Subject: A walking robot for our brick range

Hello,

We sell construction kits online under several shop names. We'd like to add a brick-built hexapod walking robot: six legs, one battery box, and no remote control. The buyer is a child of about ten who builds it by hand, without tools, and then wants to see it walk. We expect to sell 30,000 kits a year.

It should walk forwards and backwards on a table or a hard floor. It doesn't need to steer. It should cover a metre in a minute, not topple, and not sink on its legs when switched off. Children will hold a leg while it runs. That must not break it or make it hot, and neither may a battery put in backwards. It has to pass IEC 62115.

Ready to walk, it should stay within 100 mm wide, 130 mm long and 160 mm high over everything, and weigh no more than 360 g with batteries. It will be rated 9 V, 2.8 W. Any shop must stock the batteries, one set should give eight hours of walking, and they must be changed by hand.

It must fit our existing bricks:
- 8.0 mm grid, beams 7.8 mm thick
- pin holes 4.9 mm, with a recess 6.2 mm wide and 0.8 mm deep in each face
- cross axles 4.7 mm across, studs 4.8 mm wide and 1.7 mm high, gears of module 1

Our electrical plugs are two studs square, with four contacts 2.2 mm apart. Please leave an outlet free for one more 9 V accessory that draws 0.3 A.

The kit will be made under contract by a toy moulder. They don't glue or weld, and their small bench crew can only put together the electrical units. Everything else goes into the bag loose.

Kind regards,
Product manager, construction kits

---

## What walking asks of the drive

At 326 g the robot weighs 3.2 N. One set of three feet always carries it, and the foot alone on its side takes half, 1.6 N. A metre a minute is 17 mm/s. The hardest case is a held leg, which puts the motor's full stall torque into one side.

## Choices that set the layout

| Question | Chosen | Rejected, and why |
|---|---|---|
| Motors | one, 23.8 mm across, in the 24.2 mm between the rear posts | two abreast add 24 mm: 112 mm wide against 100 |
| Last reduction | worm, 8 to 1 | a third planetary stage still needs a right-angle drive, and nothing in it locks |
| Leg guide | rocker on two pins | a sliding guide needs a new slotted beam and rubs dry |
| Cells, at about 0.15 A | six AA, about 2 Ah, 13 h | six AAA, about 1 Ah, 7 h; a 9 V block, about 0.5 Ah, 3 h |
| Battery box | upright, 32.4 mm wide | lying flat it is 56 mm wide and leaves 0.1 mm to the moving rockers |

The frame and the legs lie in 8 mm layers. From the middle outwards come worm, angle beams, posts, rails, gears with rockers, and legs. The outer faces are 87.8 mm apart.

## Six feet from one shaft

On each side a train of 24, 8, 24, 8 and 24 teeth turns three cranks the same way at the same speed, 32 mm apart. Each middle crank stands opposite its end cranks, and the two sides stand opposite each other. That gives two alternating tripods.

The crank pin uses a gear hole on the 8 mm square, 5.66 mm from the axis. The leg is a nine-hole beam, pinned 40 mm below its top pin and 24 mm above its foot. A 32 mm rocker guides the top. The foot moves 21 mm lengthwise and 10.6 mm up and down, so a crank turn gives about 40 mm.

Toppling sets where the weight goes. The feet shift from 6.9 mm ahead of their cranks to 14.3 mm behind. The centre of mass must therefore stay between 1.7 mm ahead of the middle cranks and 9.1 mm behind them. The cells (6 × 23 = 138 g) are centred over these cranks. The gear motor, some 30 g and 20 mm further back, moves the centre about 2 mm rearward, which leaves about 4 mm at the front. The steel crank axle, 6 g heavier than an acetal one and 32 mm ahead, takes back 0.6 mm and leaves about 3 mm. The other 150 g or so is taken as centred here; its balance must still be worked out.

## Torque, and standing still when off

A 130-size motor at 10,000 rpm drives two planetary stages (sun 12, planets 18, ring 48, so 5 to 1 each). The worm shaft turns at about 400 rpm unloaded and 275 rpm at its rated 0.036 N·m. After the worm, the cranks turn at 34 rpm.

The single-start worm has a 4 mm pitch radius and a lead angle of 7.1°. With greased friction of 0.08, each newton at the wheel costs 4 × tan 12.0° + 0.08 × 3.4 = 1.12 N·mm at the worm. The crank shaft gets 0.036 × 4 / 1.12 = 0.13 N·m. Lifting the body takes at most 3.2 N × 5.7 mm = 0.018 N·m.

Once greased, the thread alone would run backwards. A load at the wheel turns the worm with 4 × tan 2.3° = 0.16 N·mm per newton. The end collar that takes the thrust rubs on a cross block and resists with 0.08 × 3.4 = 0.27 N·mm, so the robot stays up.

## When a child holds a leg

Stall gives 0.11 N·m at the worm, about 100 N at the wheel and 0.40 N·m at the cranks. The wheel's teeth have full roots 1.53 mm thick that run the whole 7.8 mm hub: 100 × 1.75 × 6 / (7.8 × 1.53²) = 57 MPa, under acetal's 65 or so.

In acetal the crank axle would be worse off. If one side takes everything, its cross section sees about 400 × 1.84 / 15.7 = 47 MPa of shear, above acetal's roughly 40, and it might keep a twist. The crank axle is therefore steel, with the same cross section; that adds about 6 g, and its grip in the plastic cross holes has to be tried.

The other four cranks turn on acetal axle pins, and there is no slip clutch. A held leg loads the crank pin with 0.40 N·m / 5.66 mm = 71 N, 12 mm outside the rail. That bends the axle pin with 71 × 12 / 7.4 = 115 MPa, well above acetal's 65. A slip clutch, or stiffer axles with a second bearing, must still be worked out; the model has neither, and can't be released without one of them.

A resettable protector lies on the motor, in series with it, so it feels both current and heat. It holds 0.3 A, and even spent cells push 0.41 A through a stalled motor. At 60 °C it trips on 0.38 A, so it should cut a stall by then; how hot the gear motor feels must be measured.

## When a cell goes in backwards

Three cells lie behind each cover. At a plus end, two shoulders 6.2 mm apart and 0.85 mm high let only the nub reach a flat pad. A reversed cell stops 0.7 mm short. At a minus end a folded leaf presses the cell, and rails 3.0 mm high stop it before the leaf is overbent. A reversed cell's nub passes between these rails, though: in the 54.1 mm bay the longest cell leaves the leaf 54.1 − 50.5 − 0.85 = 2.75 mm, which is 0.25 mm past its stop, and it may slacken. Shoulders 0.55 mm high would spare the leaf, but with only about 0.3 mm over the pad's edges they don't hold the pad. A bay about 0.3 mm longer must still be worked out, with the leaf's force and the cells' way in; the model doesn't have it, and can't be released without a cure. Raised signs show which way each cell goes.

The board under the box top carries a 0.75 A resettable fuse, a reversing switch with centre off, and a lamp. The plug's top repeats the socket, so a second plug stacks on it. Two Schottky diodes feed that outlet from either motor lead, at 8.6 V. The fuse and the diodes aren't in the model yet.

## What each piece is made of

| Pieces | Material | Process and what it asks |
|---|---|---|
| Beams, angle beams, supports, blocks, bushes, eyes | ABS | injection moulding; beams part in the middle plane, 1° draft, 1.2 mm web |
| Pins, all axles but the crank axle | acetal | injection moulding; pins split lengthwise, with core pins for the bores |
| Crank gears, worm wheel, planets, output carrier | acetal | injection moulding; all teeth in one mould half |
| Idlers, worm, motor nose, middle carrier, motor pinion | PA6 | injection moulding; every mesh is then nylon on acetal |
| Box, covers, slider, socket, plug, motor can, cap and plate | ABS | injection moulding; snaps in place of glue |
| Cell contacts | spring steel, 0.15 mm | stamped, nickel-plated |
| Socket blades, plug contacts | phosphor bronze, 0.2 mm | stamped, nickel-plated |
| Switch board | FR4 | etched, two copper layers |

At 30,000 kits the 18 friction pins alone come to 540,000 a year, which justifies moulding even the smallest piece. Most gates sit on flats, steps or free ends, clear of faces that run or fit.

Bought: the steel crank axle, motor, protector, slide switch, lamp, the board's fuse and diodes, the lead and wires, cells and three tapping screws.

## The lead

A flat four-core lead leaves the plug, loops over the box, drops behind it and enters the motor's tail. The cap pinches it there. The two inner cores feed the motor, and the outer two end blind behind small walls. A red and a black wire join the cells to the board.

## Who builds what

The bench crew builds the gear motor, the box and the plug, with snaps, solder and the three screws. The buyer threads the cross axles, drops in the greased worm and pins on the motor. One side frame follows, then the box, the other frame, the gears, the legs and the plug.

To change cells, the plug and two short links are pulled off by hand. The box then tips forward on its front pins, and the covers slide down and off.

## Against the brief

| Target | Verdict |
|---|---|
| 100 × 130 × 160 mm | met: 88 wide, about 118 long and, at the top of a step, 145 high, with the lead |
| 360 g | to be weighed: 326 g, estimated, which is 9% under |
| A metre a minute | to be tested: 34 rpm × 40 mm = 23 mm/s, forwards or backwards, without slip |
| Not toppling | to be tested: about 3 mm of margin at the front with the steel axle, and with the cells high up |
| Standing when off | met by calculation at a friction of 0.08; under about 0.065 the collar no longer holds the thread, so to be tested with fresh grease |
| Held leg | not met: the steel crank axle bears a stall, but it doesn't help the other four cranks, whose acetal axle pins yield on paper (115 MPa against about 65); the worm wheel has little in hand and is to be tested, as is the heat |
| Reversed cell | not met: 0.7 mm gap, no current; but the longest cells, reversed, press the leaf 0.25 mm past its stop and may slacken it |
| IEC 62115 | to be tested |
| 9 V, 2.8 W | not met for long runs: 0.31 A is just over the 0.3 A that the protector holds. Is that enough for you, as walking takes about 0.15 A? If not, a larger protector must be matched to the stall |
| Eight hours | to be tested: about 13 h at 0.15 A |
| Cells changed by hand | met without tools, and any shop stocks AA, but the plug and links (about 13 N a pin) must come off first |
| Existing bricks and plugs | sizes met: 8.0 mm grid, 7.8 mm beams, 4.9 mm holes with 6.2 × 0.8 mm recesses, 4.7 mm axles, 4.8 × 1.7 mm studs, module 1, contacts 2.2 mm apart; grip to be tried on your own pieces |
| Outlet, 0.3 A | current met on paper only, until the fuse and diodes are in the model: about 0.4 A left under the fuse; the voltage is 8.6 V, and the outlet is dead while the slider is centred. Does that suit your accessory? Fed straight from the fuse it would get 9 V, but stay live with the robot off |
| No glue or weld; buyer builds without tools | met with snaps, solder and screws at the bench; the buyer's pins snap in at about 10 N, but the push on the cross axles is to be tried |

design.py (build123d, millimetres) builds the pieces and their assembly, and ends with product, the parts list, where each made piece names the folder of its shop programs. Its other words: bodies: what moves as one, the first standing still; joins: how the copies of a body hold; joints: a tree, each at 0 in the pose drawn; stops: copies that meet at the end of a range; loops: pins that close a linkage; couples: gears, screws, belts and cables; cables: drawn only; order: each copy with the way it comes from, and how far; show: about six seconds of the product at work; yearly: how many are made in a year; spec: the ratings, loads, sizes and flows of such a product; drives: what moves each axis; balances: it walks, flies, swims or balances. Part 1 of 3:

FILE: design.py
"""Brick-built six-legged walker: one gear motor, a worm, two side gear trains and six four-bar legs.

x runs across the robot, y along it (the eyes look toward -y); heights named h count from the crank axles.
"""
import functools
import math

from build123d import *


# The building system: beams, pins, cross axles and studs on an 8 mm grid
PITCH = 8.0
DRAFT = 0.6
SLOPE = math.tan(math.radians(DRAFT))
BEAM_W, BEAM_T, BEAM_DRAFT = 7.4, 7.8, 1.0
HOLE_D, HOLE_LEAD = 4.9, 0.2
RECESS_D, RECESS_H = 6.2, 0.8
RING_D = 6.7
POCKET_W, POCKET_R, TROUGH_RUN = 4.6, 0.3, 2.4
WEB_T = 1.2
AXLE_D, AXLE_ARM = 4.7, 1.84
AXLE_PLAY, AXLE_LEAD = 0.4, 0.5
CROSS_D, CROSS_GRIP = 4.63, 1.78
CROSS_LEAD, CROSS_FLARE = 1.0, 6  # lead-in of a cross hole
FREE_CROSS_D, FREE_CROSS_ARM = 4.8, 2.0
PIN_D, PIN_BORE, PIN_HALF = 4.7, 3.0, 7.9
COLLAR_D, COLLAR_H = 5.9, 0.75
GATE_STUB = 0.5  # room for what a gate leaves on a face that runs or fits
COLLAR_FLAT_X = RECESS_D / 2 - GATE_STUB  # a flat on a pin's collar keeps its gate off the recess
LIP_D, LIP_AT, LIP_ENTRY, LIP_RELEASE = 5.15, 7.0, 30, 35
PIN_SLOT = 1.1
PIN_SLOT_AT = 1.6
GRIP_RIB_D, GRIP_RIB_W = 4.96, 0.8
STUD_D, STUD_H = 4.8, 1.7
SEAT_D, SEAT_DEPTH, SEAT_LEAD, SEAT_GRIP, SEAT_LOBE_D = 4.9, 2.0, 0.3, 0.02, 4.6
WAIST_D, WAIST_FLATS = 6.6, 5.8  # fuller between the flats so that its wall fills
FLANGE_T, FLANGE_CONE = 1.3, 0.2
SLIT_W, SLIT_L = 1.1, 4.4
NECK_W = 4.4
EYE_D, EYE_T, EYE_WALL, EYE_EDGE = 15.7, 3.2, 1.2, 0.3
EYE_NOTCH_W, EYE_NOTCH_H, EYE_TURN = 4.4, 1.6, -17

# Gears of the building system, module 1
MODULE, PRESSURE = 1.0, 20
GEAR_TEETH, GEAR_TIP_D, GEAR_ROOT_D, GEAR_THINNING = 24, 25.7, 21.6, 0.2
GEAR_FACE, GEAR_RIM_D, GEAR_BOSS_T = 3.7, 19.2, 6.2
GEAR_SLOT_W, GEAR_SLOT_FROM, GEAR_SLOT_TO = 1.3, 5.2, 8.4
GEAR_STEP_FROM = 1.8
PINION_TEETH, PINION_TIP_D, PINION_ROOT_D, PINION_THINNING = 8, 9.8, 5.9, 0.1
PINION_FACE, PINION_HUB_D = 4.2, 7.0
WHEEL_ROOT_D, WHEEL_THINNING, WHEEL_FACE, WHEEL_HUB_D = 6.3, 0.05, 4.6, 8.2
WORM_D, WORM_ROOT_D, WORM_L, WORM_THREAD = 9.4, 6.0, 15.7, 1.3
WORM_COLLAR_D, WORM_COLLAR_H, WORM_CHAMFER = 7.3, 0.9, 1.4
WORM_LEAD = math.pi * MODULE
CRANK_R = PITCH / math.sqrt(2)

# Layers across the robot, and stations along it
ANGLE_X, POST_X, RAIL_X, GEAR_X, LEG_X = (k * PITCH for k in range(1, 6))
FRONT_Y, REAR_Y = -5 * PITCH, 5 * PITCH
CRANK_YS = (-4 * PITCH, 0, 4 * PITCH)
IDLER_YS = (-2 * PITCH, 2 * PITCH)
SUPPORT_PIN_YS = (-PITCH, 3 * PITCH)
MOUNT_Y = -2 * PITCH
MOTOR_BEAM_Y = MOUNT_Y + PITCH
WORM_Y = (FRONT_Y + MOUNT_Y) / 2
WORM_H, UPPER_H, EYE_H, HANGER_H, BOX_CENTRE_H = (k * PITCH for k in (1, 2, 4, 6, 7))
SIDES = (1, -1)

# The leg linkage
ROCKER_L = 4 * PITCH
THIGH_L, SHIN_L = 5 * PITCH, 3 * PITCH
PIVOT_BACK = 2 * PITCH
CRANK_ANGLE = 27

# Battery box, about its own centre
BOX_W, BOX_L, BOX_H, BOX_R = 32.4, 63.8, 56.0, 8.2
BOX_TOP_T = 1.5
ROOM_X, ROOM_Y, ROOM_R = 14.9, 29.6, 6.9
WINDOW_FRONT, WINDOW_REAR, WINDOW_TOP, WINDOW_R, WING_TOP = -20.0, 27.0, 19.5, 3.0, -19.0
LUG_BACK, LUG_WEB_X = 36.3, 8.7
LUG_POCKET_W = 4.6
LUG_RIB_T, LUG_RIB_TOP, LUG_RIB_KNEE = 1.1, 11.5, 4.6
LIP_GAP, LIP_GAP_FROM = 1.4, 12.9
SCREW_Z, SCREW_SEAT, SCREW_WELL_D = 24.0, 29.6, 4.6
SCREW_D, SCREW_CLEAR, SCREW_PILOT = 2.2, 2.4, 1.7
SCREW_HEAD_D, SCREW_HEAD_H = 4.2, 1.8
SCREW_L, SCREW_ROOM = 6.5, 0.5
PAD_W, PAD_Y, PAD_Z = 6.8, 28.4, 20.8
COVER_T, COVER_GAP = 1.2, 0.15
GRIP_DEPTH, GRIP_W, GRIP_PITCH, GRIP_TOP, GRIP_SPREAD = 0.45, 2.0, 3.0, 13.5, 14.4
GRIP_LENGTHS = (11.8, 11.8, 11.8, 11.8, 11.8, 9.0, 6.0)
GRIP_DOT_D = 2.3
PANEL_W, PANEL_Z, PANEL_LINE, PANEL_DOT_D, PANEL_DOT_Z = 11.8, -0.9, 0.4, 1.2, -5.0
TONGUE_W, TONGUE_T, TONGUE_LAP, TONGUE_ROOT, TONGUE_SPREAD = 6.0, 1.0, 1.8, 1.3, 15.0
TONGUE_X, TONGUE_PLAY, TONGUE_LEAD, WING_TONGUE_W = 13.45, 0.1, 0.55, 2.0
OPENING_PLAY, OPENING_LEAD = 0.1, 0.4
CATCH, LATCH_PLAY = 0.5, 0.2
COVER_CATCH, CATCH_W, CATCH_H, CATCH_LAND, CATCH_RAMP = 0.6, 10.0, 1.5, 0.25, 40

# Cell bays for IEC LR6 (AA) cells: 14.5 across at most, 49.5 to 50.5 long, a nub of 5.5 at most that stands 1 or more, a flat of 7 or more
CELL_D, CELL_L, CELL_NUB_D, CELL_NUB_H, CELL_EDGE, CELL_NUB_EDGE = 14.3, 50.3, 5.1, 1.2, 0.45, 0.25
CELL_X, CELL_PITCH, CELL_MID_Z = 7.65, 15.0, -4.5
CELL_ZS = (CELL_MID_Z + CELL_PITCH, CELL_MID_Z, CELL_MID_Z - CELL_PITCH)
# In series: down the left side, across the rear and up the right; way is where a cell's plus points.
CELLS = [(side, z, side * (-1, 1, -1)[k]) for side in SIDES for k, z in enumerate(CELL_ZS)]
CARRIER_X, CARRIER_END, CARRIER_FOOT, CARRIER_R = 13.3, 29.3, -26.5, 5.4
BAY_Y, SPINE_T, DECK_Z, DECK_T = 27.0, 0.9, 17.9, 1.2
DECK_TOP = DECK_Z + DECK_T
SWING_W, SWING_H = 9.3, 8.0
CRADLE_YS, CRADLE_T, CRADLE_X, CRADLE_D = (-10.0, 14.0), 1.2, 3.4, 14.6
BOSS_D, BOSS_FROM = 4.6, 23.6
MARK_YS, MARK_RISE, MARK_L, MARK_W, MARK_H = (-13.6, 20.0), 4.4, 3.6, 1.0, 0.3
# At each end of a cell two rails hold a contact's foot against the wall: half the gap between them, their height, and where they ramp down
PLUS_RAILS, MINUS_RAILS = (3.1, 0.85, 8.5), (4.7, 3.0, 5.5)
RAIL_W, RAIL_TO, RAIL_TIP, SLOT_T, SLOT_DEPTH, PASSAGE_T = 1.5, 9.0, 0.65, 0.2, 0.6, 1.1
FOOT_FROM, FOOT_TO, FOOT_PLAY, STRAP_W = 1.5, 11.9, 0.1, 2.5
TOOTH_AT, TOOTH_L, TOOTH_H = 7.5, 1.5, 0.3
LEAF_T, LEAF_R, LEAF_W, LEAF_TIP_W = 0.15, 0.8, 9.0, 5.0
LEAF_LEGS, LEAF_DROP, LEAF_FREE_H = (0.45, 0.3, 6.6, 0.6), 35, 5.6
TAG_Z, TAG_END, TAG_HOLE = 21.0, 1.5, 1.0
PLUS_Y = BAY_Y + (CELL_X - CELL_NUB_D / 2) * SLOPE - LEAF_T
LEAF_FOLD_H = 2 * (LEAF_R + LEAF_T) + LEAF_LEGS[1]
LEAF_H = 2 * PLUS_Y + LEAF_T - CELL_L
LEAF_RISE, LEAF_FREE_RISE = (math.degrees(math.asin((h - LEAF_FOLD_H) / LEAF_LEGS[2])) for h in (LEAF_H, LEAF_FREE_H))
LEAF_ANGLES = (90, 90 - LEAF_RISE, LEAF_RISE + LEAF_DROP)

# Switch board, switch and slider
BOARD_W, BOARD_L, BOARD_T, BOARD_R, BOARD_Z = 22.0, 46.2, 1.0, 1.0, 20.5
BOARD_TOP = BOARD_Z + BOARD_T
BOARD_SCREW_Y, BOARD_PEG_Y, PEG_D, BOARD_PEG_HOLE = -6.5, 20.8, 1.6, 1.7
BOARD_BOSS_Z, BOSS_CONE, BOSS_TIP_D = 14.0, 1.8, 2.4
LEDGE_T, LEDGE_YS = 1.2, (-22.6, BOARD_PEG_Y)
WIRE_X, WIRE_Y, WIRE_HOLE, WIRE_D = 9.4, -19.0, 0.9, 1.0
LED_Y, LED_Z, LED_PITCH, LED_HOLE = -1.6, 22.9, 2.54, 0.9
LED_D, LED_H, LED_FLANGE_D, LED_FLANGE_H, LED_LEAD, LED_LEAD_L = 3.0, 5.15, 3.8, 1.0, 0.5, 3.6
SWITCH_Y, SWITCH_TRAVEL = 11.8, 2.5
FORK_PLAY = 0.2
SLIDER_TRAVEL = SWITCH_TRAVEL + FORK_PLAY / 2
SWITCH_W, SWITCH_L, SWITCH_H, SWITCH_WALL = 7.0, 13.0, 3.5, 0.6
SWITCH_ROWS, SWITCH_PINS, SWITCH_PIN_D, SWITCH_PIN_L, SWITCH_HOLE = 3.2, 4.0, 0.7, 2.2, 0.9
STEM_W, STEM_TOP, SHOE_L = 2.0, 27.6, 6.0
KNOB_Z = 32.6
SLIDER_W, SLIDER_L, SLIDER_T, SLIDER_Z = 11.0, 17.9, 1.3, 25.1

# Socket and plug, two studs square, each about the middle of the face on which they meet
PLUG_Y = -16.0
BLOCK_FROM, BLOCK_TO, BLOCK_W, BLOCK_H, BLOCK_RS = -0.1, 6.4, 12.8, 2.0, (1.4, 2.4)
POLE_PITCH, POLE_X, POLE_TOP, POLE_GRIP = 2.2, 0.3, 1.95, 0.06
POLE_YS = tuple((k - 1.5) * POLE_PITCH for k in range(4))
POLE_T, POLE_W, POLE_R, POLE_FLAT = 0.2, 1.2, 0.4, 0.25
POLE_BEND = POLE_R + POLE_T
HAIRPIN_W = 2 * POLE_BEND + POLE_FLAT
SOCKET_W, SKIRT_W, SKIRT_ROOM, SOCKET_CORING = 13.8, 15.6, 11.8, (2.8, 9.6, 0.9)
SOCKET_FOOT = BOARD_TOP - BOX_H / 2
SOCKET_PEG_D, SOCKET_PEG_HOLE, SOCKET_PEGS = 1.4, 1.5, [(way * 7.0, -5.0) for way in SIDES]
BLADE_TAIL_W, BLADE_TAIL_L, BLADE_HOLE = 0.6, 2.0, 0.8
BLADE_X = POLE_X + POLE_T / 2
BLADE_LEGS, BLADE_ANGLES = (POLE_TOP - POLE_BEND - SOCKET_FOOT, POLE_FLAT, POLE_TOP - POLE_BEND + BOX_TOP_T), (90, 90)
PLUG_W, PLUG_H, PLUG_WALL = 15.8, 6.2, 1.1
SPOUT_FROM, SPOUT_TO, SPOUT_W, SPOUT_LOW, SPOUT_TOP = 5.6, 11.6, 7.8, 2.2, 8.0
MOUTH_FROM, MOUTH_TOP = 8.6, 7.2
PLUG_ROOM_X, PLUG_CEILING, PLUG_PLAY = -0.66, 5.1, 0.1
PLUG_DECK, SEAT_CORING_D, PLUG_CORING_W = 3.5, 4.2, 1.2
LATCH_W, LATCH_LOW, LATCH_H, SPOUT_LATCH_X, SPOUT_LATCH_W = 3.2, 2.8, 1.4, 9.0, 2.0
BASE_FROM, BASE_TO, PINCH_FROM = 1.3, 5.2, 7.2
ARM_T, ARM_SLIT, ARM_BARB, ARM_BARB_W = 1.1, 0.5, 0.35, 1.0
FORK_Z, FORK_SLOT, FORK_DEPTH, FORK_MOUTH, FORK_GROOVE = 3.3, 0.3, 1.1, 0.3, 1.0  # for a stranded core of 0.14 mm2
FORK_X = POLE_X + HAIRPIN_W + POLE_R + POLE_FLAT + POLE_BEND
FINGER_W, FINGER_FROM, FINGER_KNEE, FINGER_TAIL = 0.9, 2.4, 1.4, 0.45
CONTACT_LEGS = (PLUG_CEILING - POLE_BEND - FORK_Z, POLE_FLAT, PLUG_H + POLE_TOP - POLE_BEND - PLUG_CEILING - POLE_R, POLE_FLAT,
                PLUG_H + POLE_TOP - POLE_BEND - FINGER_KNEE, POLE_FLAT, FINGER_TAIL)
CONTACT_ANGLES = (90, -90, 90, 90, 15, -60)
CORE_D = 1.3
LEAD_PINCH = 0.25  # in the plug's spout and the motor's inlet

# Gear motor, along its own z from the mounting face; 130-size motor and two planetary stages
MOTOR_D, MOTOR_L, CAN_WALL, CAN_END_T, FOOT_W = 23.8, 47.8, 1.0, 1.2, 15.8
NOSE_L, SPIGOT_D, FACE_T, CORING_D = 13.0, 21.7, 9.0, 3.6
BARB_W, BARB_AT, BARB_L = 4.0, 15.2, 1.8
FINE_MODULE, SUN_TEETH, PLANET_TEETH, RING_TEETH, PLANETS = 0.4, 12, 18, 48, 3
SUN_TIP_D, SUN_ROOT_D, PLANET_TIP_D, PLANET_ROOT_D, RING_TIP_D, RING_ROOT_D = 5.6, 3.8, 7.9, 6.2, 18.6, 20.2
FINE_THINNING, PINION_GRIP = 0.04, 0.05
STAGE_RATIO = 1 + RING_TEETH / SUN_TEETH
ORBIT_R = FINE_MODULE * (SUN_TEETH + PLANET_TEETH) / 2
PLANET_T, PLANET_PIN_D, RUNNING_PLAY, END_PLAY = 2.3, 2.4, 0.2, 0.1
PLANET_PIN_L = END_PLAY + PLANET_T + GATE_STUB
DISC_D, DISC_T, HUB_D, PILOT_D = 16.0, 1.2, 7.2, 3.5
OUTPUT_Z = FACE_T + END_PLAY
STAGE_L = DISC_T + PLANET_PIN_L + END_PLAY
MIDDLE_Z = OUTPUT_Z + STAGE_L
RING_FROM, RING_TO = 10.0, 17.6
MOTOR_PLATE_D, MOTOR_PLATE_T = 21.5, 1.6
DC_Z = RING_TO + MOTOR_PLATE_T
DC_D, DC_FLATS, DC_L, DC_NOSE_D, DC_TAIL_D, DC_TAIL_L, DC_SHAFT_D, DC_SHAFT_L = 20.0, 15.0, 25.0, 6.0, 6.0, 2.0, 2.0, 9.5  # the 130 size
DC_ROTOR_D, DC_ROTOR_L, DC_BORE_D = 12.4, 13.0, 13.2
DC_TAG_X, DC_TAG_Y, DC_TAG_W, DC_TAG_T, DC_TAG_L = 2.0, 6.6, 1.2, 0.3, 1.9
CAN_RIB_X, CAN_RIB_T, CAN_RIB_FROM, MOTOR_FLOAT = 3.6, 1.4, 24.0, 0.15
CAN_TO = MOTOR_L - CAN_END_T
CAN_TAPER = (CAN_TO - NOSE_L) * SLOPE
CAN_END_R = MOTOR_D / 2 - CAN_WALL - CAN_TAPER
CAP_LUG_W, CAP_LUG_T, CAP_LUG_X, CAP_HOOK, CAP_PILOT_D = 2.2, 1.4, 5.7, 45.5, 1.6
CAP_LUG_R = CAN_END_R - END_PLAY
CAP_LUGS = ((CAP_LUG_X, -1), (-CAP_LUG_X, -1), (0, 1))  # x, and the wall: one on each side of the lead, and one in the foot
INLET_W, KINK_Y, KINK_H = 4 * CORE_D + 0.2, 9.4, 0.4
PTC_D, PTC_T, PTC_PITCH, PTC_LEAD, PTC_Z = 6.0, 2.0, 2.5, 0.5, 18.5
SOLDER_Z = DC_L + 1.2
BARB_WINDOW = (BARB_W + 2 * LATCH_PLAY, BARB_AT - LATCH_PLAY, BARB_AT + BARB_L + LATCH_PLAY)
HOOK_WINDOW = (CAP_LUG_W + 2 * LATCH_PLAY, DC_Z + DC_L, CAP_HOOK)


def polar(radius, angle):
    return radius * math.cos(math.radians(angle)), radius * math.sin(math.radians(angle))


def heading(a, b):
    return math.degrees(math.atan2(b[1] - a[1], b[0] - a[0]))


def between(a, b):
    return Location(((a[0] + b[0]) / 2, (a[1] + b[1]) / 2, 0), (0, 0, heading(a, b)))


def toward_y(y):
    """A sketch plane across the robot that looks to the rear: its X is x, its Y is -z."""
    return Plane((0, y, 0), x_dir=(1, 0, 0), z_dir=(0, 1, 0))


def bar_sketch(path, width):
    with BuildSketch() as bar:
        for a, b in zip(path, path[1:]):
            with Locations(between(a, b)):
                SlotCenterToCenter(math.dist(a, b), width)
    return bar.sketch


def cross_sketch(across, arm):
    with BuildSketch() as cross:
        Rectangle(2 * across, arm)
        Rectangle(arm, 2 * across)
        Circle(across / 2, mode=Mode.INTERSECT)
    return cross.sketch


def gear_sketch(module, teeth, tip_d, root_d, thinning, full_root=False):
    """Involute teeth, the first on +X; under the base circle the flanks run radially, or parallel for a full root."""
    pitch_r = module * teeth / 2
    base_r = pitch_r * math.cos(math.radians(PRESSURE))

    def involute(radius):
        roll = math.acos(min(base_r / radius, 1))
        return math.tan(roll) - roll

    def half(radius):
        return math.degrees((math.pi * module / 2 - thinning) / (2 * pitch_r) + involute(pitch_r) - involute(radius))

    root_r, tip_r = root_d / 2, tip_d / 2
    foot_r = max(base_r, root_r)
    flank = (foot_r, (foot_r + tip_r) / 2, tip_r)
    with BuildSketch() as tooth:
        with BuildLine():
            for way in SIDES:
                ThreePointArc(*(polar(r, way * half(r)) for r in flank))
                foot = polar(foot_r, way * half(foot_r))
                Polyline((0, 0), *[(0, foot[1])] * full_root, foot)
            ThreePointArc(polar(tip_r, -half(tip_r)), (tip_r, 0), polar(tip_r, half(tip_r)))
        make_face()
        Circle(root_r - 0.2, mode=Mode.SUBTRACT)
    with BuildSketch() as gear:
        Circle(root_r)
        with PolarLocations(0, teeth):
            add(tooth.sketch)
    return gear.sketch


def strip_sketch(thickness, radius, legs, angles):
    """Section of a bent strip: its underside starts at the origin along +X, and a positive angle folds up."""
    with BuildSketch() as strip:
        with BuildLine():
            start, way = Vector(0, 0), 0
            Line(start, (0, thickness))
            for leg, angle in zip(legs, (*angles, 0)):
                up = Vector(polar(1, way + 90))
                end = start + Vector(polar(leg, way))
                Line(start, end)
                Line(start + up * thickness, end + up * thickness)
                if angle:
                    centre = end + up * (thickness + radius if angle > 0 else -radius)
                    for point in (end, end + up * thickness):
                        ThreePointArc(*(centre + (point - centre).rotate(Axis.Z, angle * share) for share in (0, 0.5, 1)))
                    start, way = centre + (end - centre).rotate(Axis.Z, angle), way + angle
            Line(end, end + up * thickness)
        make_face()
    return strip.sketch


# Beams

def pin_hole():
    """A pin's hole along Z, with a lead-in and a recess for the collar or the lips at each end."""
    end, shoulder = BEAM_T / 2, BEAM_T / 2 - RECESS_H
    with BuildPart() as hole:
        with BuildSketch(Plane.XZ):
            Polygon((0, 0), (HOLE_D / 2, 0), (HOLE_D / 2, shoulder - HOLE_LEAD), (HOLE_D / 2 + HOLE_LEAD / 2, shoulder), (RECESS_D / 2 - 0.05, shoulder), (RECESS_D / 2, end),
                    (0, end), align=None)
            mirror(about=Plane.XZ)
        revolve(axis=Axis.Z)
    return hole.part


def beam(path, pin_holes, cross_holes=(), troughs=(), slot=None):
    """A studless beam about its middle plane: ringed pin holes in a shallow trough, cored between the rings."""
    holes = [*pin_holes, *cross_holes]
    pairs = [(a, b) for k, a in enumerate(holes) for b in holes[k + 1:] if abs(math.dist(a, b) - PITCH) < 0.01]
    outline = bar_sketch(path, BEAM_W)
    runs = [bar_sketch(run, HOLE_D + 0.2 if slot else POCKET_W) for run in troughs or [path]]
    cross, hole = cross_sketch(CROSS_D, CROSS_GRIP), pin_hole()
    with BuildSketch() as pockets:
        for a, b in pairs:
            with Locations(between(a, b)):
                Rectangle(PITCH, POCKET_W)
        with Locations(*holes):
            Circle(RING_D / 2, mode=Mode.SUBTRACT)
        fillet(pockets.vertices(), POCKET_R)
    with BuildPart() as part:
        extrude(outline, BEAM_T / 2, taper=BEAM_DRAFT)
        with BuildSketch(Plane.XY.offset(BEAM_T / 2)):
            add(runs)
        extrude(amount=-RECESS_H, taper=BEAM_DRAFT, mode=Mode.SUBTRACT)
        with BuildSketch(Plane.XY.offset(BEAM_T / 2)):
            add(pockets.sketch)
        extrude(amount=(WEB_T - BEAM_T) / 2, taper=BEAM_DRAFT, mode=Mode.SUBTRACT)
        for place in cross_holes:
            extrude(Pos(place) * cross, BEAM_T, mode=Mode.SUBTRACT)
            extrude(Pos(*place, BEAM_T / 2 - CROSS_LEAD) * cross, CROSS_LEAD, taper=-CROSS_FLARE, mode=Mode.SUBTRACT)
        if slot:
            extrude(bar_sketch(slot, HOLE_D), BEAM_T, taper=-BEAM_DRAFT, mode=Mode.SUBTRACT)
        mirror(about=Plane.XY)
        with Locations(*pin_holes):
            add(hole, mode=Mode.SUBTRACT)
    return part.part


def straight_beam(count):
    holes = [(k * PITCH, 0) for k in range(count)]
    return beam([holes[0], holes[-1]], holes)


def make_beam_2():
    return straight_beam(2)


def make_beam_3():
    return straight_beam(3)


def make_beam_5():
    return straight_beam(5)


def make_beam_7():
    return straight_beam(7)


def make_beam_9():
    return straight_beam(9)


def make_beam_11():
    return straight_beam(11)


def make_beam_13():
    return straight_beam(13)


def make_angle_beam():
    """Two by four holes, with a cross hole at each end of the long arm."""
    holes = [(0, PITCH), (PITCH, 0), (2 * PITCH, 0)]
    crosses = [(0, 0), (3 * PITCH, 0)]
    troughs = [[holes[0], (0, PITCH - TROUGH_RUN)], [(PITCH - TROUGH_RUN, 0), (2 * PITCH + TROUGH_RUN, 0)]]
    return beam([holes[0], *crosses], holes, crosses, troughs)


def make_support():
    """Bent twice by 45 degrees: seven holes along the rail, a slot in the slope, three holes upright."""
    rise = EYE_H - UPPER_H
    knee, top = (-rise, rise), (-rise, HANGER_H - UPPER_H)
    holes = [*((k * PITCH, 0) for k in range(6, -1, -1)), knee, (-rise, rise + PITCH)]
    slot = [polar(PITCH, 135), polar(math.hypot(*knee) - PITCH, 135)]
    return beam([holes[0], (0, 0), knee, top], holes, [top], [[holes[0], (0, 0), knee, holes[-1]]], slot)


def make_cross_block():
    """A cross hole along X and, one pitch along Y, a pin hole along Z."""
    hole = pin_hole()
    with BuildPart() as block:
        with Locations((0, PITCH / 2)):
            Box(NECK_W, PITCH, NECK_W)
        with BuildSketch():
            end, flange = BEAM_T / 2, BEAM_T / 2 - FLANGE_T
            Polygon((0, 0), (0, -WAIST_D / 2), (flange - FLANGE_CONE, -WAIST_D / 2), (flange, -BEAM_W / 2), (end, -BEAM_W / 2), (end, 0), align=None)
            mirror(about=Plane.YZ)
        revolve(axis=Axis.X)
        with Locations(*((0, 0, way * (WAIST_FLATS + WEB_T) / 2) for way in SIDES)):
            Box(2 * (flange - FLANGE_CONE), WAIST_D, WEB_T, mode=Mode.SUBTRACT)
        with BuildSketch():
            with Locations((0, PITCH)):
                Circle(BEAM_W / 2)
        extrude(amount=BEAM_T / 2, both=True, taper=BEAM_DRAFT)
        with Locations((0, PITCH)):
            add(hole, mode=Mode.SUBTRACT)
        extrude(Plane.YZ * cross_sketch(CROSS_D, CROSS_GRIP), BEAM_T, both=True, mode=Mode.SUBTRACT)
        Box(SLIT_L, SLIT_W, BEAM_T, mode=Mode.SUBTRACT)
    return block.part


# Axles and pins

def axle_piece(start, end, leads=(True, True)):
    first, last = (AXLE_LEAD if lead else 0 for lead in leads)
    with BuildPart() as axle:
        extrude(Pos(Z=start) * cross_sketch(AXLE_D, AXLE_ARM), end - start)
        with BuildSketch(Plane.XZ):
            Polygon((0, start), (AXLE_D / 2 - first, start), (AXLE_D, start + first + AXLE_D / 2 * bool(first)),
                    (AXLE_D, end - last - AXLE_D / 2 * bool(last)), (AXLE_D / 2 - last, end), (0, end), align=None)
        revolve(axis=Axis.Z, mode=Mode.INTERSECT)
    return axle.part


def axle(modules):
    half = (modules * PITCH - AXLE_PLAY) / 2
    return axle_piece(-half, half)


def make_axle_5():
    return axle(5)


def make_axle_6():
    return axle(6)


def make_axle_7():
    return axle(7)


def make_axle_9():
    return axle(9)


def pin_end(ribbed):
    """Collar, hollow shank and two springy prongs, from z = 0 up. Each lip is the shank's own round set outward, ramped both ways:
    it passes a hole when its prong gives 0.13 (1 % strain), with about 10 N going in and 13 N coming out."""
    entry, release = (math.tan(math.radians(angle)) for angle in (LIP_ENTRY, LIP_RELEASE))
    crest = (PIN_HALF - LIP_AT) * entry / (entry + release)
    with BuildPart() as lips:
        with BuildSketch(Plane.XZ):
            Polygon((PIN_BORE / 2, LIP_AT), (PIN_D / 2, LIP_AT), (PIN_D / 2 + crest * release, LIP_AT + crest), (PIN_D / 2, PIN_HALF), (PIN_BORE / 2, PIN_HALF), align=None)
        revolve(axis=Axis.Z)
        with BuildSketch():
            with GridLocations(LIP_D - PIN_D, 0, 2, 1):
                Circle(PIN_D / 2)
        extrude(amount=PITCH, mode=Mode.INTERSECT)
    with BuildPart() as pin:
        if ribbed:  # four ribs rise from the hole's size at the collar and take up the play
            with BuildSketch(Plane.XZ):
                Polygon((PIN_BORE / 2, COLLAR_H), (HOLE_D / 2, COLLAR_H), (GRIP_RIB_D / 2, LIP_AT - 2 * HOLE_LEAD), (PIN_D / 2 - 0.05, LIP_AT), (PIN_BORE / 2, LIP_AT), align=None)
            revolve(axis=Axis.Z)
            extrude(Rot(Z=45) * cross_sketch(COLLAR_D, GRIP_RIB_W), PIN_HALF, mode=Mode.INTERSECT)
        with BuildSketch(Plane.XZ):
            Polygon((PIN_BORE / 2, 0), (COLLAR_D / 2, 0), (COLLAR_D / 2, COLLAR_H), (PIN_D / 2, COLLAR_H), (PIN_D / 2, LIP_AT), (PIN_BORE / 2, LIP_AT), align=None)
        revolve(axis=Axis.Z)
        add(lips.part)
        with BuildSketch(Plane.XZ):
            with Locations((0, PIN_HALF)):
                SlotOverall(2 * (PIN_HALF - PIN_SLOT_AT), PIN_SLOT, rotation=90)
        extrude(amount=LIP_D, both=True, mode=Mode.SUBTRACT)
    return pin.part


def make_smooth_pin():
    with BuildPart() as pin:
        add(pin_end(ribbed=False))
        mirror(about=Plane.XY)
        split(bisect_by=Plane.YZ.offset(COLLAR_FLAT_X), keep=Keep.BOTTOM)
    return pin.part


def make_friction_pin():
    with BuildPart() as pin:
        add(pin_end(ribbed=True))
        mirror(about=Plane.XY)
        split(bisect_by=Plane.YZ.offset(COLLAR_FLAT_X), keep=Keep.BOTTOM)
    return pin.part


def make_axle_pin():
    with BuildPart() as pin:
        add(pin_end(ribbed=False))
        Cylinder(PIN_D / 2, WEB_T, align=(Align.CENTER, Align.CENTER, Align.MIN))
        add(axle_piece(AXLE_PLAY / 2 - PITCH, 0, leads=(True, False)))
    return pin.part


def make_stud_pin():
    with BuildPart() as pin:
        add(pin_end(ribbed=False))
        with BuildSketch():
            Circle(STUD_D / 2)
            Circle(PIN_BORE / 2, mode=Mode.SUBTRACT)
        extrude(amount=-STUD_H)
        split(bisect_by=Plane.YZ.offset(COLLAR_FLAT_X), keep=Keep.BOTTOM)
    return pin.part


def make_eyelet_pin():
    """A friction pin along Z on an eyelet whose hole runs along Y."""
    eyelet, hole = Plane.XZ.shift_origin((0, 0, -PITCH / 2)), pin_hole()
    with BuildPart() as pin:
        add(pin_end(ribbed=True))
        with Locations((0, 0, -PITCH / 4)):
            Cylinder(COLLAR_D / 2, PITCH / 2)
        with BuildSketch(eyelet):
            Circle(BEAM_W / 2)
        extrude(amount=BEAM_T / 2, both=True, taper=BEAM_DRAFT)
        with Locations(eyelet):
            add(hole, mode=Mode.SUBTRACT)
    return pin.part


def make_bush():
    with BuildPart() as bush:
        Cylinder(WAIST_D / 2, BEAM_T)
        with Locations(*((0, 0, way * (BEAM_T - FLANGE_T) / 2) for way in SIDES)):
            Cylinder(BEAM_W / 2, FLANGE_T)
        extrude(cross_sketch(CROSS_D, CROSS_GRIP), BEAM_T, both=True, mode=Mode.SUBTRACT)
    return bush.part


def stud_seat():
    """The room for a stud, from z = 0 up: a chamfered mouth, and three lobes of relief that leave three narrow lands to grip it with a few newtons."""
    with BuildPart() as seat:
        with BuildSketch():
            Circle((STUD_D - SEAT_GRIP) / 2)
            with PolarLocations((SEAT_D - SEAT_LOBE_D) / 2, 3):
                Circle(SEAT_LOBE_D / 2)
        extrude(amount=SEAT_DEPTH)
        Cone(STUD_D / 2 + SEAT_LEAD, STUD_D / 2 - SEAT_LEAD, 2 * SEAT_LEAD, align=(Align.CENTER, Align.CENTER, Align.MIN))
    return seat.part


def make_eye():
    """A round tile, open at z = 0, with a seat for one stud and four notches in its rim."""
    seat = stud_seat()
    with BuildPart() as eye:
        with BuildSketch():
            Circle(EYE_D / 2)
        extrude(amount=EYE_T, taper=DRAFT)
        fillet(eye.edges().sort_by(Axis.Z)[-1], EYE_EDGE)
        with BuildSketch():
            Circle(EYE_D / 2 - EYE_WALL)
            Circle(RING_D / 2, mode=Mode.SUBTRACT)
        extrude(amount=EYE_T - EYE_WALL, mode=Mode.SUBTRACT)
        add(seat, mode=Mode.SUBTRACT)
        with PolarLocations(EYE_D / 2, 4, start_angle=45):
            Box(4 * EYE_WALL, EYE_NOTCH_W, 2 * EYE_NOTCH_H, mode=Mode.SUBTRACT)
    return eye.part


# Gears

def make_crank_gear():
    teeth = gear_sketch(MODULE, GEAR_TEETH, GEAR_TIP_D, GEAR_ROOT_D, GEAR_THINNING)
    cross = cross_sketch(CROSS_D, CROSS_GRIP)
    with BuildPart() as gear:
        extrude(teeth, GEAR_FACE / 2, both=True)
        with Locations(*((0, 0, way * (GEAR_FACE + WEB_T) / 2) for way in SIDES)):
            Cylinder(GEAR_RIM_D / 2, GEAR_FACE, mode=Mode.SUBTRACT)
        with GridLocations(PITCH, PITCH, 2, 2):
            Cylinder(RING_D / 2 - 0.1, GEAR_BOSS_T)
        Cylinder(BEAM_T / 2, GEAR_BOSS_T)
        with BuildSketch():
            Circle(BEAM_T / 2)
            with GridLocations(PITCH, PITCH, 2, 2):
                Circle(RING_D / 2 - 0.1, mode=Mode.SUBTRACT)
        extrude(amount=BEAM_T / 2, both=True)
        with Locations((GEAR_STEP_FROM, 0, BEAM_T / 2)):  # a step in the hub sinks the gate
            Box(BEAM_T / 2, BEAM_T, 2 * GATE_STUB, align=(Align.MIN, Align.CENTER, Align.CENTER), mode=Mode.SUBTRACT)
        with BuildSketch():
            add(cross)
            with GridLocations(PITCH, PITCH, 2, 2):
                Circle(HOLE_D / 2)
            with GridLocations(GEAR_SLOT_FROM + GEAR_SLOT_TO, 0, 2, 1):
                SlotOverall(GEAR_SLOT_TO - GEAR_SLOT_FROM, GEAR_SLOT_W)
        extrude(amount=BEAM_T, both=True, mode=Mode.SUBTRACT)
    return gear.part


def eight_teeth(teeth, face, hub_d):
    """The teeth run on, cut down, as ribs of the hub."""
    with BuildPart() as pinion:
        extrude(teeth, face / 2, both=True)
        with BuildSketch():
            add(teeth)
            Circle(hub_d / 2, mode=Mode.INTERSECT)
        extrude(amount=BEAM_T / 2, both=True)
        extrude(cross_sketch(CROSS_D, CROSS_GRIP), BEAM_T, both=True, mode=Mode.SUBTRACT)
    return pinion.part


def make_pinion():
    return eight_teeth(gear_sketch(MODULE, PINION_TEETH, PINION_TIP_D, PINION_ROOT_D, PINION_THINNING), PINION_FACE, PINION_HUB_D)


def make_worm_wheel():
    """The reinforced pinion: full roots 1.5 thick along the whole hub bear a stall, 100 N at a tooth's tip, with 57 MPa."""
    return eight_teeth(gear_sketch(MODULE, PINION_TEETH, PINION_TIP_D, WHEEL_ROOT_D, WHEEL_THINNING, full_root=True), WHEEL_FACE, WHEEL_HUB_D)


def make_worm():
    """Single start, right-handed; it slides on its axle, and a collar at each end bears on a cross block. Its groove crosses +X at z = 0."""
    pitch_r = WORM_H - MODULE * PINION_TEETH / 2
    flank = math.tan(math.radians(PRESSURE))
    inner, outer = WORM_ROOT_D / 2, WORM_D / 2 + 0.1
    narrow, wide = ((WORM_LEAD - WORM_THREAD) / 2 + (r - pitch_r) * flank for r in (inner, outer))
    with BuildPart() as groove:
        with BuildLine():
            path = Helix(WORM_LEAD, WORM_LEAD, pitch_r)
        with BuildSketch(Plane.XZ):
            Polygon((inner, -narrow), (outer, -wide), (outer, wide), (inner, narrow), align=None)
        sweep(path=path, is_frenet=True)
    with BuildPart() as worm:
        Cylinder(WORM_D / 2, WORM_L, rotation=(0, 0, 45))
        chamfer(worm.edges().filter_by(GeomType.CIRCLE), WORM_CHAMFER)
        for turn in range(-3, 3):
            add(Pos(Z=turn * WORM_LEAD) * groove.part, mode=Mode.SUBTRACT)
        with Locations(*((0, 0, way * (WORM_L - WORM_COLLAR_H) / 2) for way in SIDES)):
            Cylinder(WORM_COLLAR_D / 2, WORM_COLLAR_H)
        extrude(cross_sketch(FREE_CROSS_D, FREE_CROSS_ARM), WORM_L, both=True, mode=Mode.SUBTRACT)
    return worm.part


# Battery box

def openings_sketch(grow):
    """The shell's top is open for the socket, the lamp and the slider."""
    with BuildSketch() as openings:
        with Locations((0, PLUG_Y)):
            Rectangle(SOCKET_W + 2 * (OPENING_PLAY + grow), SOCKET_W + 2 * (OPENING_PLAY + grow))
        with Locations((0, LED_Y)):
            Circle(LED_D / 2 + OPENING_PLAY + grow)
        with Locations((0, SWITCH_Y)):
            Rectangle(BEAM_T + 0.4 + 2 * grow, BEAM_W + 2 * (SLIDER_TRAVEL + grow))
    return openings.sketch


def box_room():
    """The inside of the shell: open below, tapering upward, with a lead-in under each opening."""
    ceiling, low = BOX_H / 2 - BOX_TOP_T, -BOX_H
    spring = ceiling - ROOM_R
    wide = ROOM_X + (spring - WING_TOP) * SLOPE
    with BuildPart() as room:
        with BuildSketch(Plane.XZ):
            with BuildLine():
                Polyline((0, low), (BOX_W, low), (BOX_W, WING_TOP), (wide, WING_TOP), (ROOM_X, spring))
                RadiusArc((ROOM_X, spring), (ROOM_X - ROOM_R, ceiling), -ROOM_R)
                Polyline((ROOM_X - ROOM_R, ceiling), (0, ceiling), (0, low))
            make_face()
            mirror(about=Plane.YZ)
        extrude(amount=BOX_L, both=True)
        add(wedge(ROOM_Y), mode=Mode.INTERSECT)
        with BuildSketch(Plane.XY.offset(ceiling)):
            with GridLocations(0, 2 * PAD_Y + PAD_W, 1, 2):
                Rectangle(PAD_W, PAD_W)
        extrude(amount=PAD_Z - ceiling, taper=DRAFT, mode=Mode.SUBTRACT)
        extrude(Pos(Z=ceiling) * openings_sketch(OPENING_LEAD), OPENING_LEAD, taper=45)
    return room.part


def wedge(half_length):
    """All that lies between two end faces which lean in toward the top by the draft."""
    low, high = (half_length + way * BOX_H * SLOPE for way in SIDES)
    with BuildPart() as block:
        with BuildSketch(Plane.YZ):
            Polygon((-low, -BOX_H), (low, -BOX_H), (high, BOX_H), (-high, BOX_H), align=None)
        extrude(amount=BOX_W, both=True)
    return block.part


def lip_gaps():
    """Room for a pin's lips behind the lengthwise holes of an upright beam."""
    with BuildPart() as gaps:
        with BuildSketch(Plane.YZ.offset(ANGLE_X + PITCH / 2)):
            with Locations(*((REAR_Y - BEAM_T / 2 + RECESS_H - LIP_GAP / 2, way * (LIP_GAP_FROM + PITCH / 2)) for way in SIDES)):
                Rectangle(LIP_GAP, PITCH)
        extrude(amount=-PITCH, taper=DRAFT)
    return gaps.part


def box_lug():
    """One of the four upright beams: three holes across, and one lengthwise at each end."""
    root, tip = BOX_L / 2 - 1, REAR_Y + BEAM_T / 2
    face = ANGLE_X + BEAM_W / 2
    across = [(REAR_Y, k * PITCH) for k in (-1, 0, 1)]
    ends = [(ANGLE_X, way * 2 * PITCH) for way in SIDES]
    zigzag = [(BOX_L / 2, LUG_RIB_TOP), (LUG_BACK, LUG_RIB_KNEE), (BOX_L / 2, 0), (LUG_BACK, -LUG_RIB_KNEE), (BOX_L / 2, -LUG_RIB_TOP)]
    outline, ribs, gaps = bar_sketch(ends, BEAM_W + 0.2), bar_sketch(zigzag, LUG_RIB_T), lip_gaps()
    with BuildPart() as pockets:
        with BuildSketch(Plane.YZ.offset(LUG_WEB_X)):
            with Locations((REAR_Y, 0)):
                Rectangle(LUG_POCKET_W, 4 * PITCH - 1)
            with Locations(*across):
                Circle(RING_D / 2, mode=Mode.SUBTRACT)
        extrude(amount=BEAM_W)
        with BuildSketch(toward_y(root)):
            with Locations(*ends):
                Circle(RING_D / 2)
        extrude(amount=tip - root, mode=Mode.SUBTRACT)
    with BuildPart() as lug:
        extrude(toward_y(root) * outline, tip - root, taper=DRAFT)
        with BuildSketch(Plane.YZ.offset(LUG_WEB_X)):
            with Locations((LUG_BACK, 0)):
                Rectangle(PITCH, BOX_H, align=(Align.MAX, Align.CENTER))
            add(ribs, mode=Mode.SUBTRACT)
            with Locations((LUG_BACK, LUG_RIB_TOP), (LUG_BACK, -LUG_RIB_TOP)):
                Rectangle(2 * PITCH, LUG_RIB_T, mode=Mode.SUBTRACT)
        extrude(amount=BEAM_W, mode=Mode.SUBTRACT)
        add(pockets.part, mode=Mode.SUBTRACT)
        with BuildSketch(Plane.YZ.offset(face + 0.2 - RECESS_H)):
            with Locations((REAR_Y, 0)):
                SlotCenterToCenter(2 * PITCH, RECESS_D, rotation=90)
        extrude(amount=BEAM_W, mode=Mode.SUBTRACT)
        with BuildSketch(Plane.YZ.offset(face - BEAM_W - 0.2 + RECESS_H)):
            with Locations(*((tip, z) for _, z in across)):
                SlotCenterToCenter(BEAM_T, RECESS_D)
        extrude(amount=-BEAM_W, mode=Mode.SUBTRACT)
        with BuildSketch(Plane.YZ):
            with Locations(*across):
                Circle(HOLE_D / 2)
        extrude(amount=BOX_W, mode=Mode.SUBTRACT)
        for diameter, depth in ((HOLE_D, BEAM_T), (RECESS_D, RECESS_H)):
            with BuildSketch(toward_y(tip)):
                with Locations(*ends):
                    Circle(diameter / 2)
            extrude(amount=-depth, mode=Mode.SUBTRACT)
        add(gaps, mode=Mode.SUBTRACT)
    return lug.part


def window_sketch(gap):
    """A cover's outline above its wings, seen from the side."""
    with BuildSketch() as window:
        with Locations(((WINDOW_FRONT + WINDOW_REAR) / 2, WINDOW_TOP - gap)):
            Rectangle(WINDOW_REAR - WINDOW_FRONT - 2 * gap, BOX_H, align=(Align.CENTER, Align.MAX))
        fillet(window.vertices().group_by(Axis.Y)[-1], WINDOW_R - gap)
    return window.sketch


def make_box_shell():
    top, end = BOX_H / 2, BOX_L / 2
    crown = end - (BOX_W - LUG_WEB_X) * SLOPE
    room, lug, window = box_room(), box_lug(), window_sketch(0)
    with BuildPart() as shell:
        with BuildSketch(Plane.XZ):
            RectangleRounded(BOX_W, BOX_H, BOX_R)
        extrude(amount=end, both=True)
        with BuildSketch():
            Polygon((0, -end), (LUG_WEB_X, -end), (BOX_W, -crown), (BOX_W, crown), (LUG_WEB_X, end), (0, end), align=None)
            mirror(about=Plane.YZ)
        extrude(amount=BOX_H, both=True, mode=Mode.INTERSECT)
        add(room, mode=Mode.SUBTRACT)
        extrude(Plane.YZ * window, BOX_W, both=True, mode=Mode.SUBTRACT)
        add([lug, Rot(Z=180) * lug, Rot(X=180) * lug, Rot(Y=180) * lug])
        with Locations(*(Location((0, way * end, SCREW_Z), (-90 * way, 0, 0)) for way in SIDES)):
            CounterBoreHole(SCREW_CLEAR / 2, SCREW_WELL_D / 2, end - SCREW_SEAT, end - PAD_Y + 0.5)
        extrude(Pos(Z=top) * openings_sketch(0), -2 * BOX_TOP_T, mode=Mode.SUBTRACT)
    return shell.part


def end_wall(end, side, z):
    """The inner face of the rear (1) or front (-1) wall at one cell: X runs out from the spine and Z into the bay."""
    return Plane((0, end * (BAY_Y - SPINE_T / 2 * SLOPE), z), x_dir=(side, end * SLOPE, 0), z_dir=(side * SLOPE, -end, 0)).location


def contact_rails(gap, height, ramp_from):
    """At a plus end the rails pass only the nub, so that a reversed cell stays 0.7 off the contact; at a minus end they stop the cell before the leaf takes a set."""
    lean = RAIL_TO * SLOPE
    with BuildPart() as rails:
        with BuildSketch(*(Plane.XZ.offset(way * (gap + RAIL_W / 2)) for way in SIDES)):
            Polygon((0, -RAIL_TIP), (RAIL_TO, -RAIL_TIP), (RAIL_TO, RAIL_TIP), (ramp_from, height), (0, height), align=None)
        extrude(amount=RAIL_W / 2, both=True)
        with BuildSketch():
            Polygon((0, gap), (RAIL_TO, gap + lean), (RAIL_TO, gap + RAIL_W - lean), (0, gap + RAIL_W), align=None)
            mirror(about=Plane.XZ)
        extrude(amount=PITCH, both=True, mode=Mode.INTERSECT)
    return rails.part


def contact_slots():
    """Windows through the end walls undercut each rail for the edge of a contact's foot; at the rear of the bottom cells they run on under the spine."""
    with BuildPart() as slots:
        for side, z, way in CELLS:
            for end, (gap, _, _) in ((way, PLUS_RAILS), (-way, MINUS_RAILS)):
                start = -FOOT_FROM if (side, z, end) == (-1, CELL_ZS[2], 1) else FOOT_FROM
                with BuildSketch(Plane.XZ.offset(-end * (BAY_Y - SLOT_T))):
                    with Locations((side * (start + RAIL_TO + SLOT_T) / 2, z)):
                        with GridLocations(0, 2 * gap, 1, 2):
                            Rectangle(RAIL_TO + SLOT_T - start, 2 * SLOT_DEPTH)
                extrude(amount=-end * PITCH)
    return slots.part


def make_cell_carrier():
    """A deck, a spine and two end walls; the contacts are pushed in from the sides, in slots along the walls."""
    plus_rails, minus_rails, slots = contact_rails(*PLUS_RAILS), contact_rails(*MINUS_RAILS), contact_slots()
    with BuildPart() as carrier:
        with BuildSketch(Plane.XZ) as outline:
            Polygon((-CARRIER_X, CARRIER_FOOT), (CARRIER_X, CARRIER_FOOT), (CARRIER_X, DECK_TOP - CARRIER_X * SLOPE), (0, DECK_TOP),
                    (-CARRIER_X, DECK_TOP - CARRIER_X * SLOPE), align=None)
            fillet(outline.vertices().group_by(Axis.Y)[0], CARRIER_R)
        extrude(amount=BOX_L / 2, both=True)
        add(wedge(CARRIER_END), mode=Mode.INTERSECT)
        for way in SIDES:
            with BuildSketch(Plane.YZ.offset(way * SPINE_T / 2)):
                with Locations((0, DECK_Z - CARRIER_X * SLOPE)):
                    Rectangle(2 * BAY_Y, BOX_H, align=(Align.CENTER, Align.MAX))
            extrude(amount=way * CARRIER_X, taper=-DRAFT, mode=Mode.SUBTRACT)
        # Cradles between the cells, and room for a cell's front end as it swings in
        with BuildSketch(*(Plane.XZ.offset(-y) for y in CRADLE_YS)):
            with Locations((0, CARRIER_FOOT)):
                Rectangle(2 * CRADLE_X, DECK_Z - CARRIER_FOOT, align=(Align.CENTER, Align.MIN))
            with Locations(*((way * (CELL_X + 0.1), z) for way in SIDES for z in CELL_ZS)):
                Circle(CRADLE_D / 2 + 0.02, mode=Mode.SUBTRACT)
        extrude(amount=CRADLE_T / 2, both=True)
        with Locations(*((0, SWING_W / 2 + PASSAGE_T - BAY_Y, z) for z in CELL_ZS)):
            Box(2 * SPINE_T, SWING_W, SWING_H, mode=Mode.SUBTRACT)
        # Ledges, peg and screw boss for the board
        with BuildSketch(Plane.YZ):
            with Locations(*((y, BOARD_Z) for y in LEDGE_YS)):
                Rectangle(LEDGE_T, BOARD_Z - DECK_Z - 0.4, align=(Align.CENTER, Align.MAX))
        extrude(amount=BOARD_W / 2, both=True, taper=DRAFT)
        with Locations((0, BOARD_PEG_Y, DECK_TOP)):
            Cylinder(PEG_D / 2, BOARD_TOP - DECK_TOP, align=(Align.CENTER, Align.CENTER, Align.MIN))
        with Locations((0, BOARD_SCREW_Y, BOARD_BOSS_Z)):
            Cone(BOSS_TIP_D / 2, BOSS_D / 2, BOSS_CONE, align=(Align.CENTER, Align.CENTER, Align.MIN))
        with Locations((0, BOARD_SCREW_Y, BOARD_Z)):
            Cylinder(BOSS_D / 2, BOARD_Z - BOARD_BOSS_Z - BOSS_CONE, align=(Align.CENTER, Align.CENTER, Align.MAX))
            Hole(SCREW_PILOT / 2, SCREW_L - BOARD_T + SCREW_ROOM)
        # A boss at each end for the shell's screw
        for way in SIDES:
            with BuildSketch(Plane.XZ.offset(-way * BOSS_FROM)):
                with Locations((0, SCREW_Z)):
                    Circle(BOSS_D / 2)
                    Rectangle(BOSS_D / 2, SCREW_Z - DECK_TOP + 0.5, align=(Align.CENTER, Align.MAX))
                    Circle(SCREW_PILOT / 2, mode=Mode.SUBTRACT)
            extrude(amount=-way * (PAD_Y - BOSS_FROM))
        # In each bay: rails and slots for the contacts, and raised signs that say which way the cell lies
        for side, z, way in CELLS:
            add([end_wall(way, side, z) * plus_rails, end_wall(-way, side, z) * minus_rails])
            with BuildSketch(Plane.YZ):
                with Locations(*((y, z + MARK_RISE) for y in MARK_YS)):
                    Rectangle(MARK_L, MARK_W)
                with Locations((MARK_YS[way > 0], z + MARK_RISE)):
                    Rectangle(MARK_W, MARK_L)
            extrude(amount=side * (SPINE_T / 2 + MARK_H))
        add(slots, mode=Mode.SUBTRACT)
        # Passages through the spine for the cross bridge, and through the deck for the terminals
        with Locations((0, BAY_Y, CELL_ZS[2])):
            Box(2 * SPINE_T, PASSAGE_T, 2 * PLUS_RAILS[0], align=(Align.CENTER, Align.MAX, Align.CENTER), mode=Mode.SUBTRACT)
        for side in SIDES:
            with Locations(end_wall(-1, side, DECK_Z + DECK_T / 2) * Pos(X=RAIL_TO)):
                Box(CARRIER_X, 2 * DECK_T, PASSAGE_T, align=(Align.MIN, Align.CENTER, Align.MIN), mode=Mode.SUBTRACT)
    return carrier.part

def make_left_cover():
    """Slides up into the shell: four tongues go behind its walls and a catch springs over the carrier's deck."""
    outer, inner = BOX_W / 2, BOX_W / 2 - COVER_T
    middle, edge = (WINDOW_FRONT + WINDOW_REAR) / 2, WINDOW_TOP - COVER_GAP
    bend_x, bend_z = outer - BOX_R, BOX_R - BOX_H / 2
    lean, wing = (bend_x - COVER_GAP) * SLOPE, ROOM_Y + 0.05
    window = window_sketch(COVER_GAP)
    with BuildPart() as blank:
        extrude(Plane.YZ * window, BOX_W)
        with BuildSketch(Plane.YZ.offset(outer)):
            with Locations((0, WING_TOP - COVER_GAP)):
                Rectangle(2 * wing, BOX_H, align=(Align.CENTER, Align.MAX))
        extrude(amount=-outer, taper=DRAFT)
    with BuildPart() as cover:
        with BuildSketch(Plane.XZ):
            with BuildLine():
                Polyline((bend_x, -BOX_H / 2), (COVER_GAP, -BOX_H / 2 - lean), (COVER_GAP, COVER_T - BOX_H / 2 - lean), (bend_x, COVER_T - BOX_H / 2))
                RadiusArc((bend_x, COVER_T - BOX_H / 2), (inner, bend_z), COVER_T - BOX_R)
                Polyline((inner, bend_z), (inner, WINDOW_TOP), (outer, WINDOW_TOP), (outer, bend_z))
                RadiusArc((outer, bend_z), (bend_x, -BOX_H / 2), BOX_R)
            make_face()
        extrude(amount=BOX_L, both=True)
        add(blank.part, mode=Mode.INTERSECT)
        # Grip grooves that point the way to slide it, and the frame of the middle panel
        with BuildSketch(Plane.YZ.offset(outer)):
            with Locations((middle, PANEL_Z)):
                RectangleRounded(PANEL_W + PANEL_LINE, PANEL_W + PANEL_LINE, 2 * PANEL_LINE)
                RectangleRounded(PANEL_W - PANEL_LINE, PANEL_W - PANEL_LINE, PANEL_LINE, mode=Mode.SUBTRACT)
            with Locations((middle, PANEL_DOT_Z)):
                Circle(PANEL_DOT_D / 2)
            for y in (middle - GRIP_SPREAD, middle + GRIP_SPREAD):
                for row, length in enumerate(GRIP_LENGTHS):
                    with Locations((y, GRIP_TOP - row * GRIP_PITCH)):
                        SlotOverall(length, GRIP_W)
                with Locations((y, GRIP_TOP - len(GRIP_LENGTHS) * GRIP_PITCH)):
                    Circle(GRIP_DOT_D / 2)
        extrude(amount=-GRIP_DEPTH, mode=Mode.SUBTRACT)
        # Tongues and catch
        root = edge - TONGUE_ROOT
        with BuildSketch(*(Plane.XZ.offset(-middle - way * TONGUE_SPREAD) for way in SIDES)):
            Polygon((TONGUE_X, root), (inner, root), (inner, edge), (ROOM_X - TONGUE_PLAY, edge), (ROOM_X - TONGUE_PLAY, edge + TONGUE_LAP / 2),
                    (ROOM_X - TONGUE_PLAY - TONGUE_LEAD, edge + TONGUE_LAP), (TONGUE_X, edge + TONGUE_LAP), align=None)
        extrude(amount=TONGUE_W / 2, both=True)
        with BuildSketch(Plane.XZ.offset(-middle)):
            nose, top = TONGUE_X - COVER_CATCH, DECK_TOP + CATCH_H
            low, high = (DECK_TOP - CARRIER_X * SLOPE + (CARRIER_X - x) / math.tan(math.radians(CATCH_RAMP)) for x in (TONGUE_X, nose))
            Polygon((TONGUE_X, root), (inner, root), (inner, edge), (TONGUE_X + 0.9, edge), (TONGUE_X + 0.6, top), (TONGUE_X, top),
                    (nose, high + CATCH_LAND), (nose, high), (TONGUE_X, low), align=None)
        extrude(amount=CATCH_W / 2, both=True)
        with BuildSketch(*(Plane.XZ.offset(way * (ROOM_Y - 0.4 - WING_TONGUE_W / 2)) for way in SIDES)):
            Polygon((inner - TONGUE_T, WING_TOP - 2), (inner + 0.2, WING_TOP - 2), (inner + 0.2, WING_TOP + TONGUE_LAP / 2),
                    (inner + 0.2 - TONGUE_LEAD, WING_TOP + TONGUE_LAP), (inner - TONGUE_T, WING_TOP + TONGUE_LAP), align=None)
        extrude(amount=WING_TONGUE_W / 2, both=True)
    return cover.part


def make_right_cover():
    with BuildPart() as cover:
        add(mirror(make_left_cover(), about=Plane.YZ, mode=Mode.PRIVATE))
    return cover.part


def make_slider():
    hole = pin_hole()
    with BuildPart() as slider:
        with BuildSketch(Plane.YZ):
            with Locations((0, SLIDER_Z)):
                Rectangle(SLIDER_L, SLIDER_T, align=(Align.CENTER, Align.MIN))
        extrude(amount=SLIDER_W / 2, both=True, taper=DRAFT)
        with BuildSketch(Plane.YZ):
            with Locations((0, KNOB_Z)):
                Circle(BEAM_W / 2)
                Rectangle(BEAM_W, KNOB_Z - SLIDER_Z - SLIDER_T / 2, align=(Align.CENTER, Align.MAX))
        extrude(amount=BEAM_T / 2, both=True, taper=BEAM_DRAFT)
        with Locations(Location((0, 0, KNOB_Z), (0, 90, 0))):
            add(hole, mode=Mode.SUBTRACT)
        with BuildSketch(Plane.YZ):  # the fork on the switch's stem
            with Locations((0, STEM_TOP + 0.1)):
                Rectangle(STEM_W + FORK_PLAY, PITCH, align=(Align.CENTER, Align.MAX))
        extrude(amount=SLIDER_W, both=True, taper=-DRAFT, mode=Mode.SUBTRACT)
    return slider.part


# Cell contacts: X runs out from the spine, Y along the wall from a cell's axis, and Z into the bay

def foot_sketch(gap):
    """Lies flat on the wall with its edges under two rails; a tooth on each edge bites into the slot."""
    half = gap + SLOT_DEPTH - FOOT_PLAY
    with BuildSketch() as foot:
        Polygon((FOOT_FROM, 0), (FOOT_TO, 0), (FOOT_TO, half), (TOOTH_AT, half), (TOOTH_AT, half + TOOTH_H), (TOOTH_AT - TOOTH_L, half), (FOOT_FROM, half), align=None)
        mirror(about=Plane.XZ)
    return foot.sketch


def contact_plate(leaf, pad=0, tag=0, cross=False):
    """What lies on the wall: the foot of a leaf or a bare plus pad, and a strap to the next cell's pad, to a solder tag, or across under the spine."""
    first, second = foot_sketch((MINUS_RAILS if leaf else PLUS_RAILS)[0]), foot_sketch(PLUS_RAILS[0])
    reach, middle = pad or tag + math.copysign(TAG_END, tag), FOOT_TO - STRAP_W / 2
    with BuildSketch() as plate:
        add(first)
        if cross:
            Rectangle(2 * FOOT_TO, 2 * (PLUS_RAILS[0] + SLOT_DEPTH - FOOT_PLAY))
        else:
            with Locations((middle, reach / 2)):
                Rectangle(STRAP_W, abs(reach))
        if pad:
            add(Pos(Y=pad) * second)
        if tag:
            with Locations((middle, tag)):
                Circle(TAG_HOLE / 2, mode=Mode.SUBTRACT)
    return plate.sketch


def cell_contact(leaf, **straps):
    """The leaf is folded back over its foot and drawn as the cell holds it; free, it stands LEAF_FREE_H high.
    It presses a cell of 49.5 with 2.6 N and one of 50.5 with 5 N, and meets the rails at 1250 MPa."""
    plate, section = contact_plate(leaf, **straps), strip_sketch(LEAF_T, LEAF_R, LEAF_LEGS, LEAF_ANGLES)
    root = FOOT_TO + LEAF_LEGS[0] + (LEAF_R + LEAF_T / 2) * math.sin(math.radians(LEAF_RISE))
    crest = root - polar(LEAF_LEGS[2], LEAF_RISE)[0]
    with BuildPart() as contact:
        extrude(plate, LEAF_T)
        if leaf:
            extrude(Pos(X=FOOT_TO) * (Plane.XZ * section), LEAF_W / 2, both=True)
            with BuildSketch(Plane.XY.offset(LEAF_R)):
                Polygon((0, LEAF_TIP_W / 2), (crest, LEAF_TIP_W / 2), (root, LEAF_W / 2), (0, LEAF_W), align=None)
                mirror(about=Plane.XZ)
            extrude(amount=LEAF_FREE_H, mode=Mode.SUBTRACT)
    return contact.part


REAR_BRIDGE = {"leaf": True, "pad": -CELL_PITCH}
FRONT_BRIDGE = {"leaf": True, "pad": CELL_PITCH}
CROSS_BRIDGE = {"leaf": True, "cross": True}
PLUS_TERMINAL = {"leaf": False, "tag": CELL_ZS[0] - TAG_Z}
MINUS_TERMINAL = {"leaf": True, "tag": TAG_Z - CELL_ZS[0]}


def make_cell_bridge():
    return cell_contact(**REAR_BRIDGE)


def make_front_bridge():
    return cell_contact(**FRONT_BRIDGE)


def make_cross_bridge():
    return cell_contact(**CROSS_BRIDGE)


def make_plus_terminal():
    return cell_contact(**PLUS_TERMINAL)


def make_minus_terminal():
    return cell_contact(**MINUS_TERMINAL)
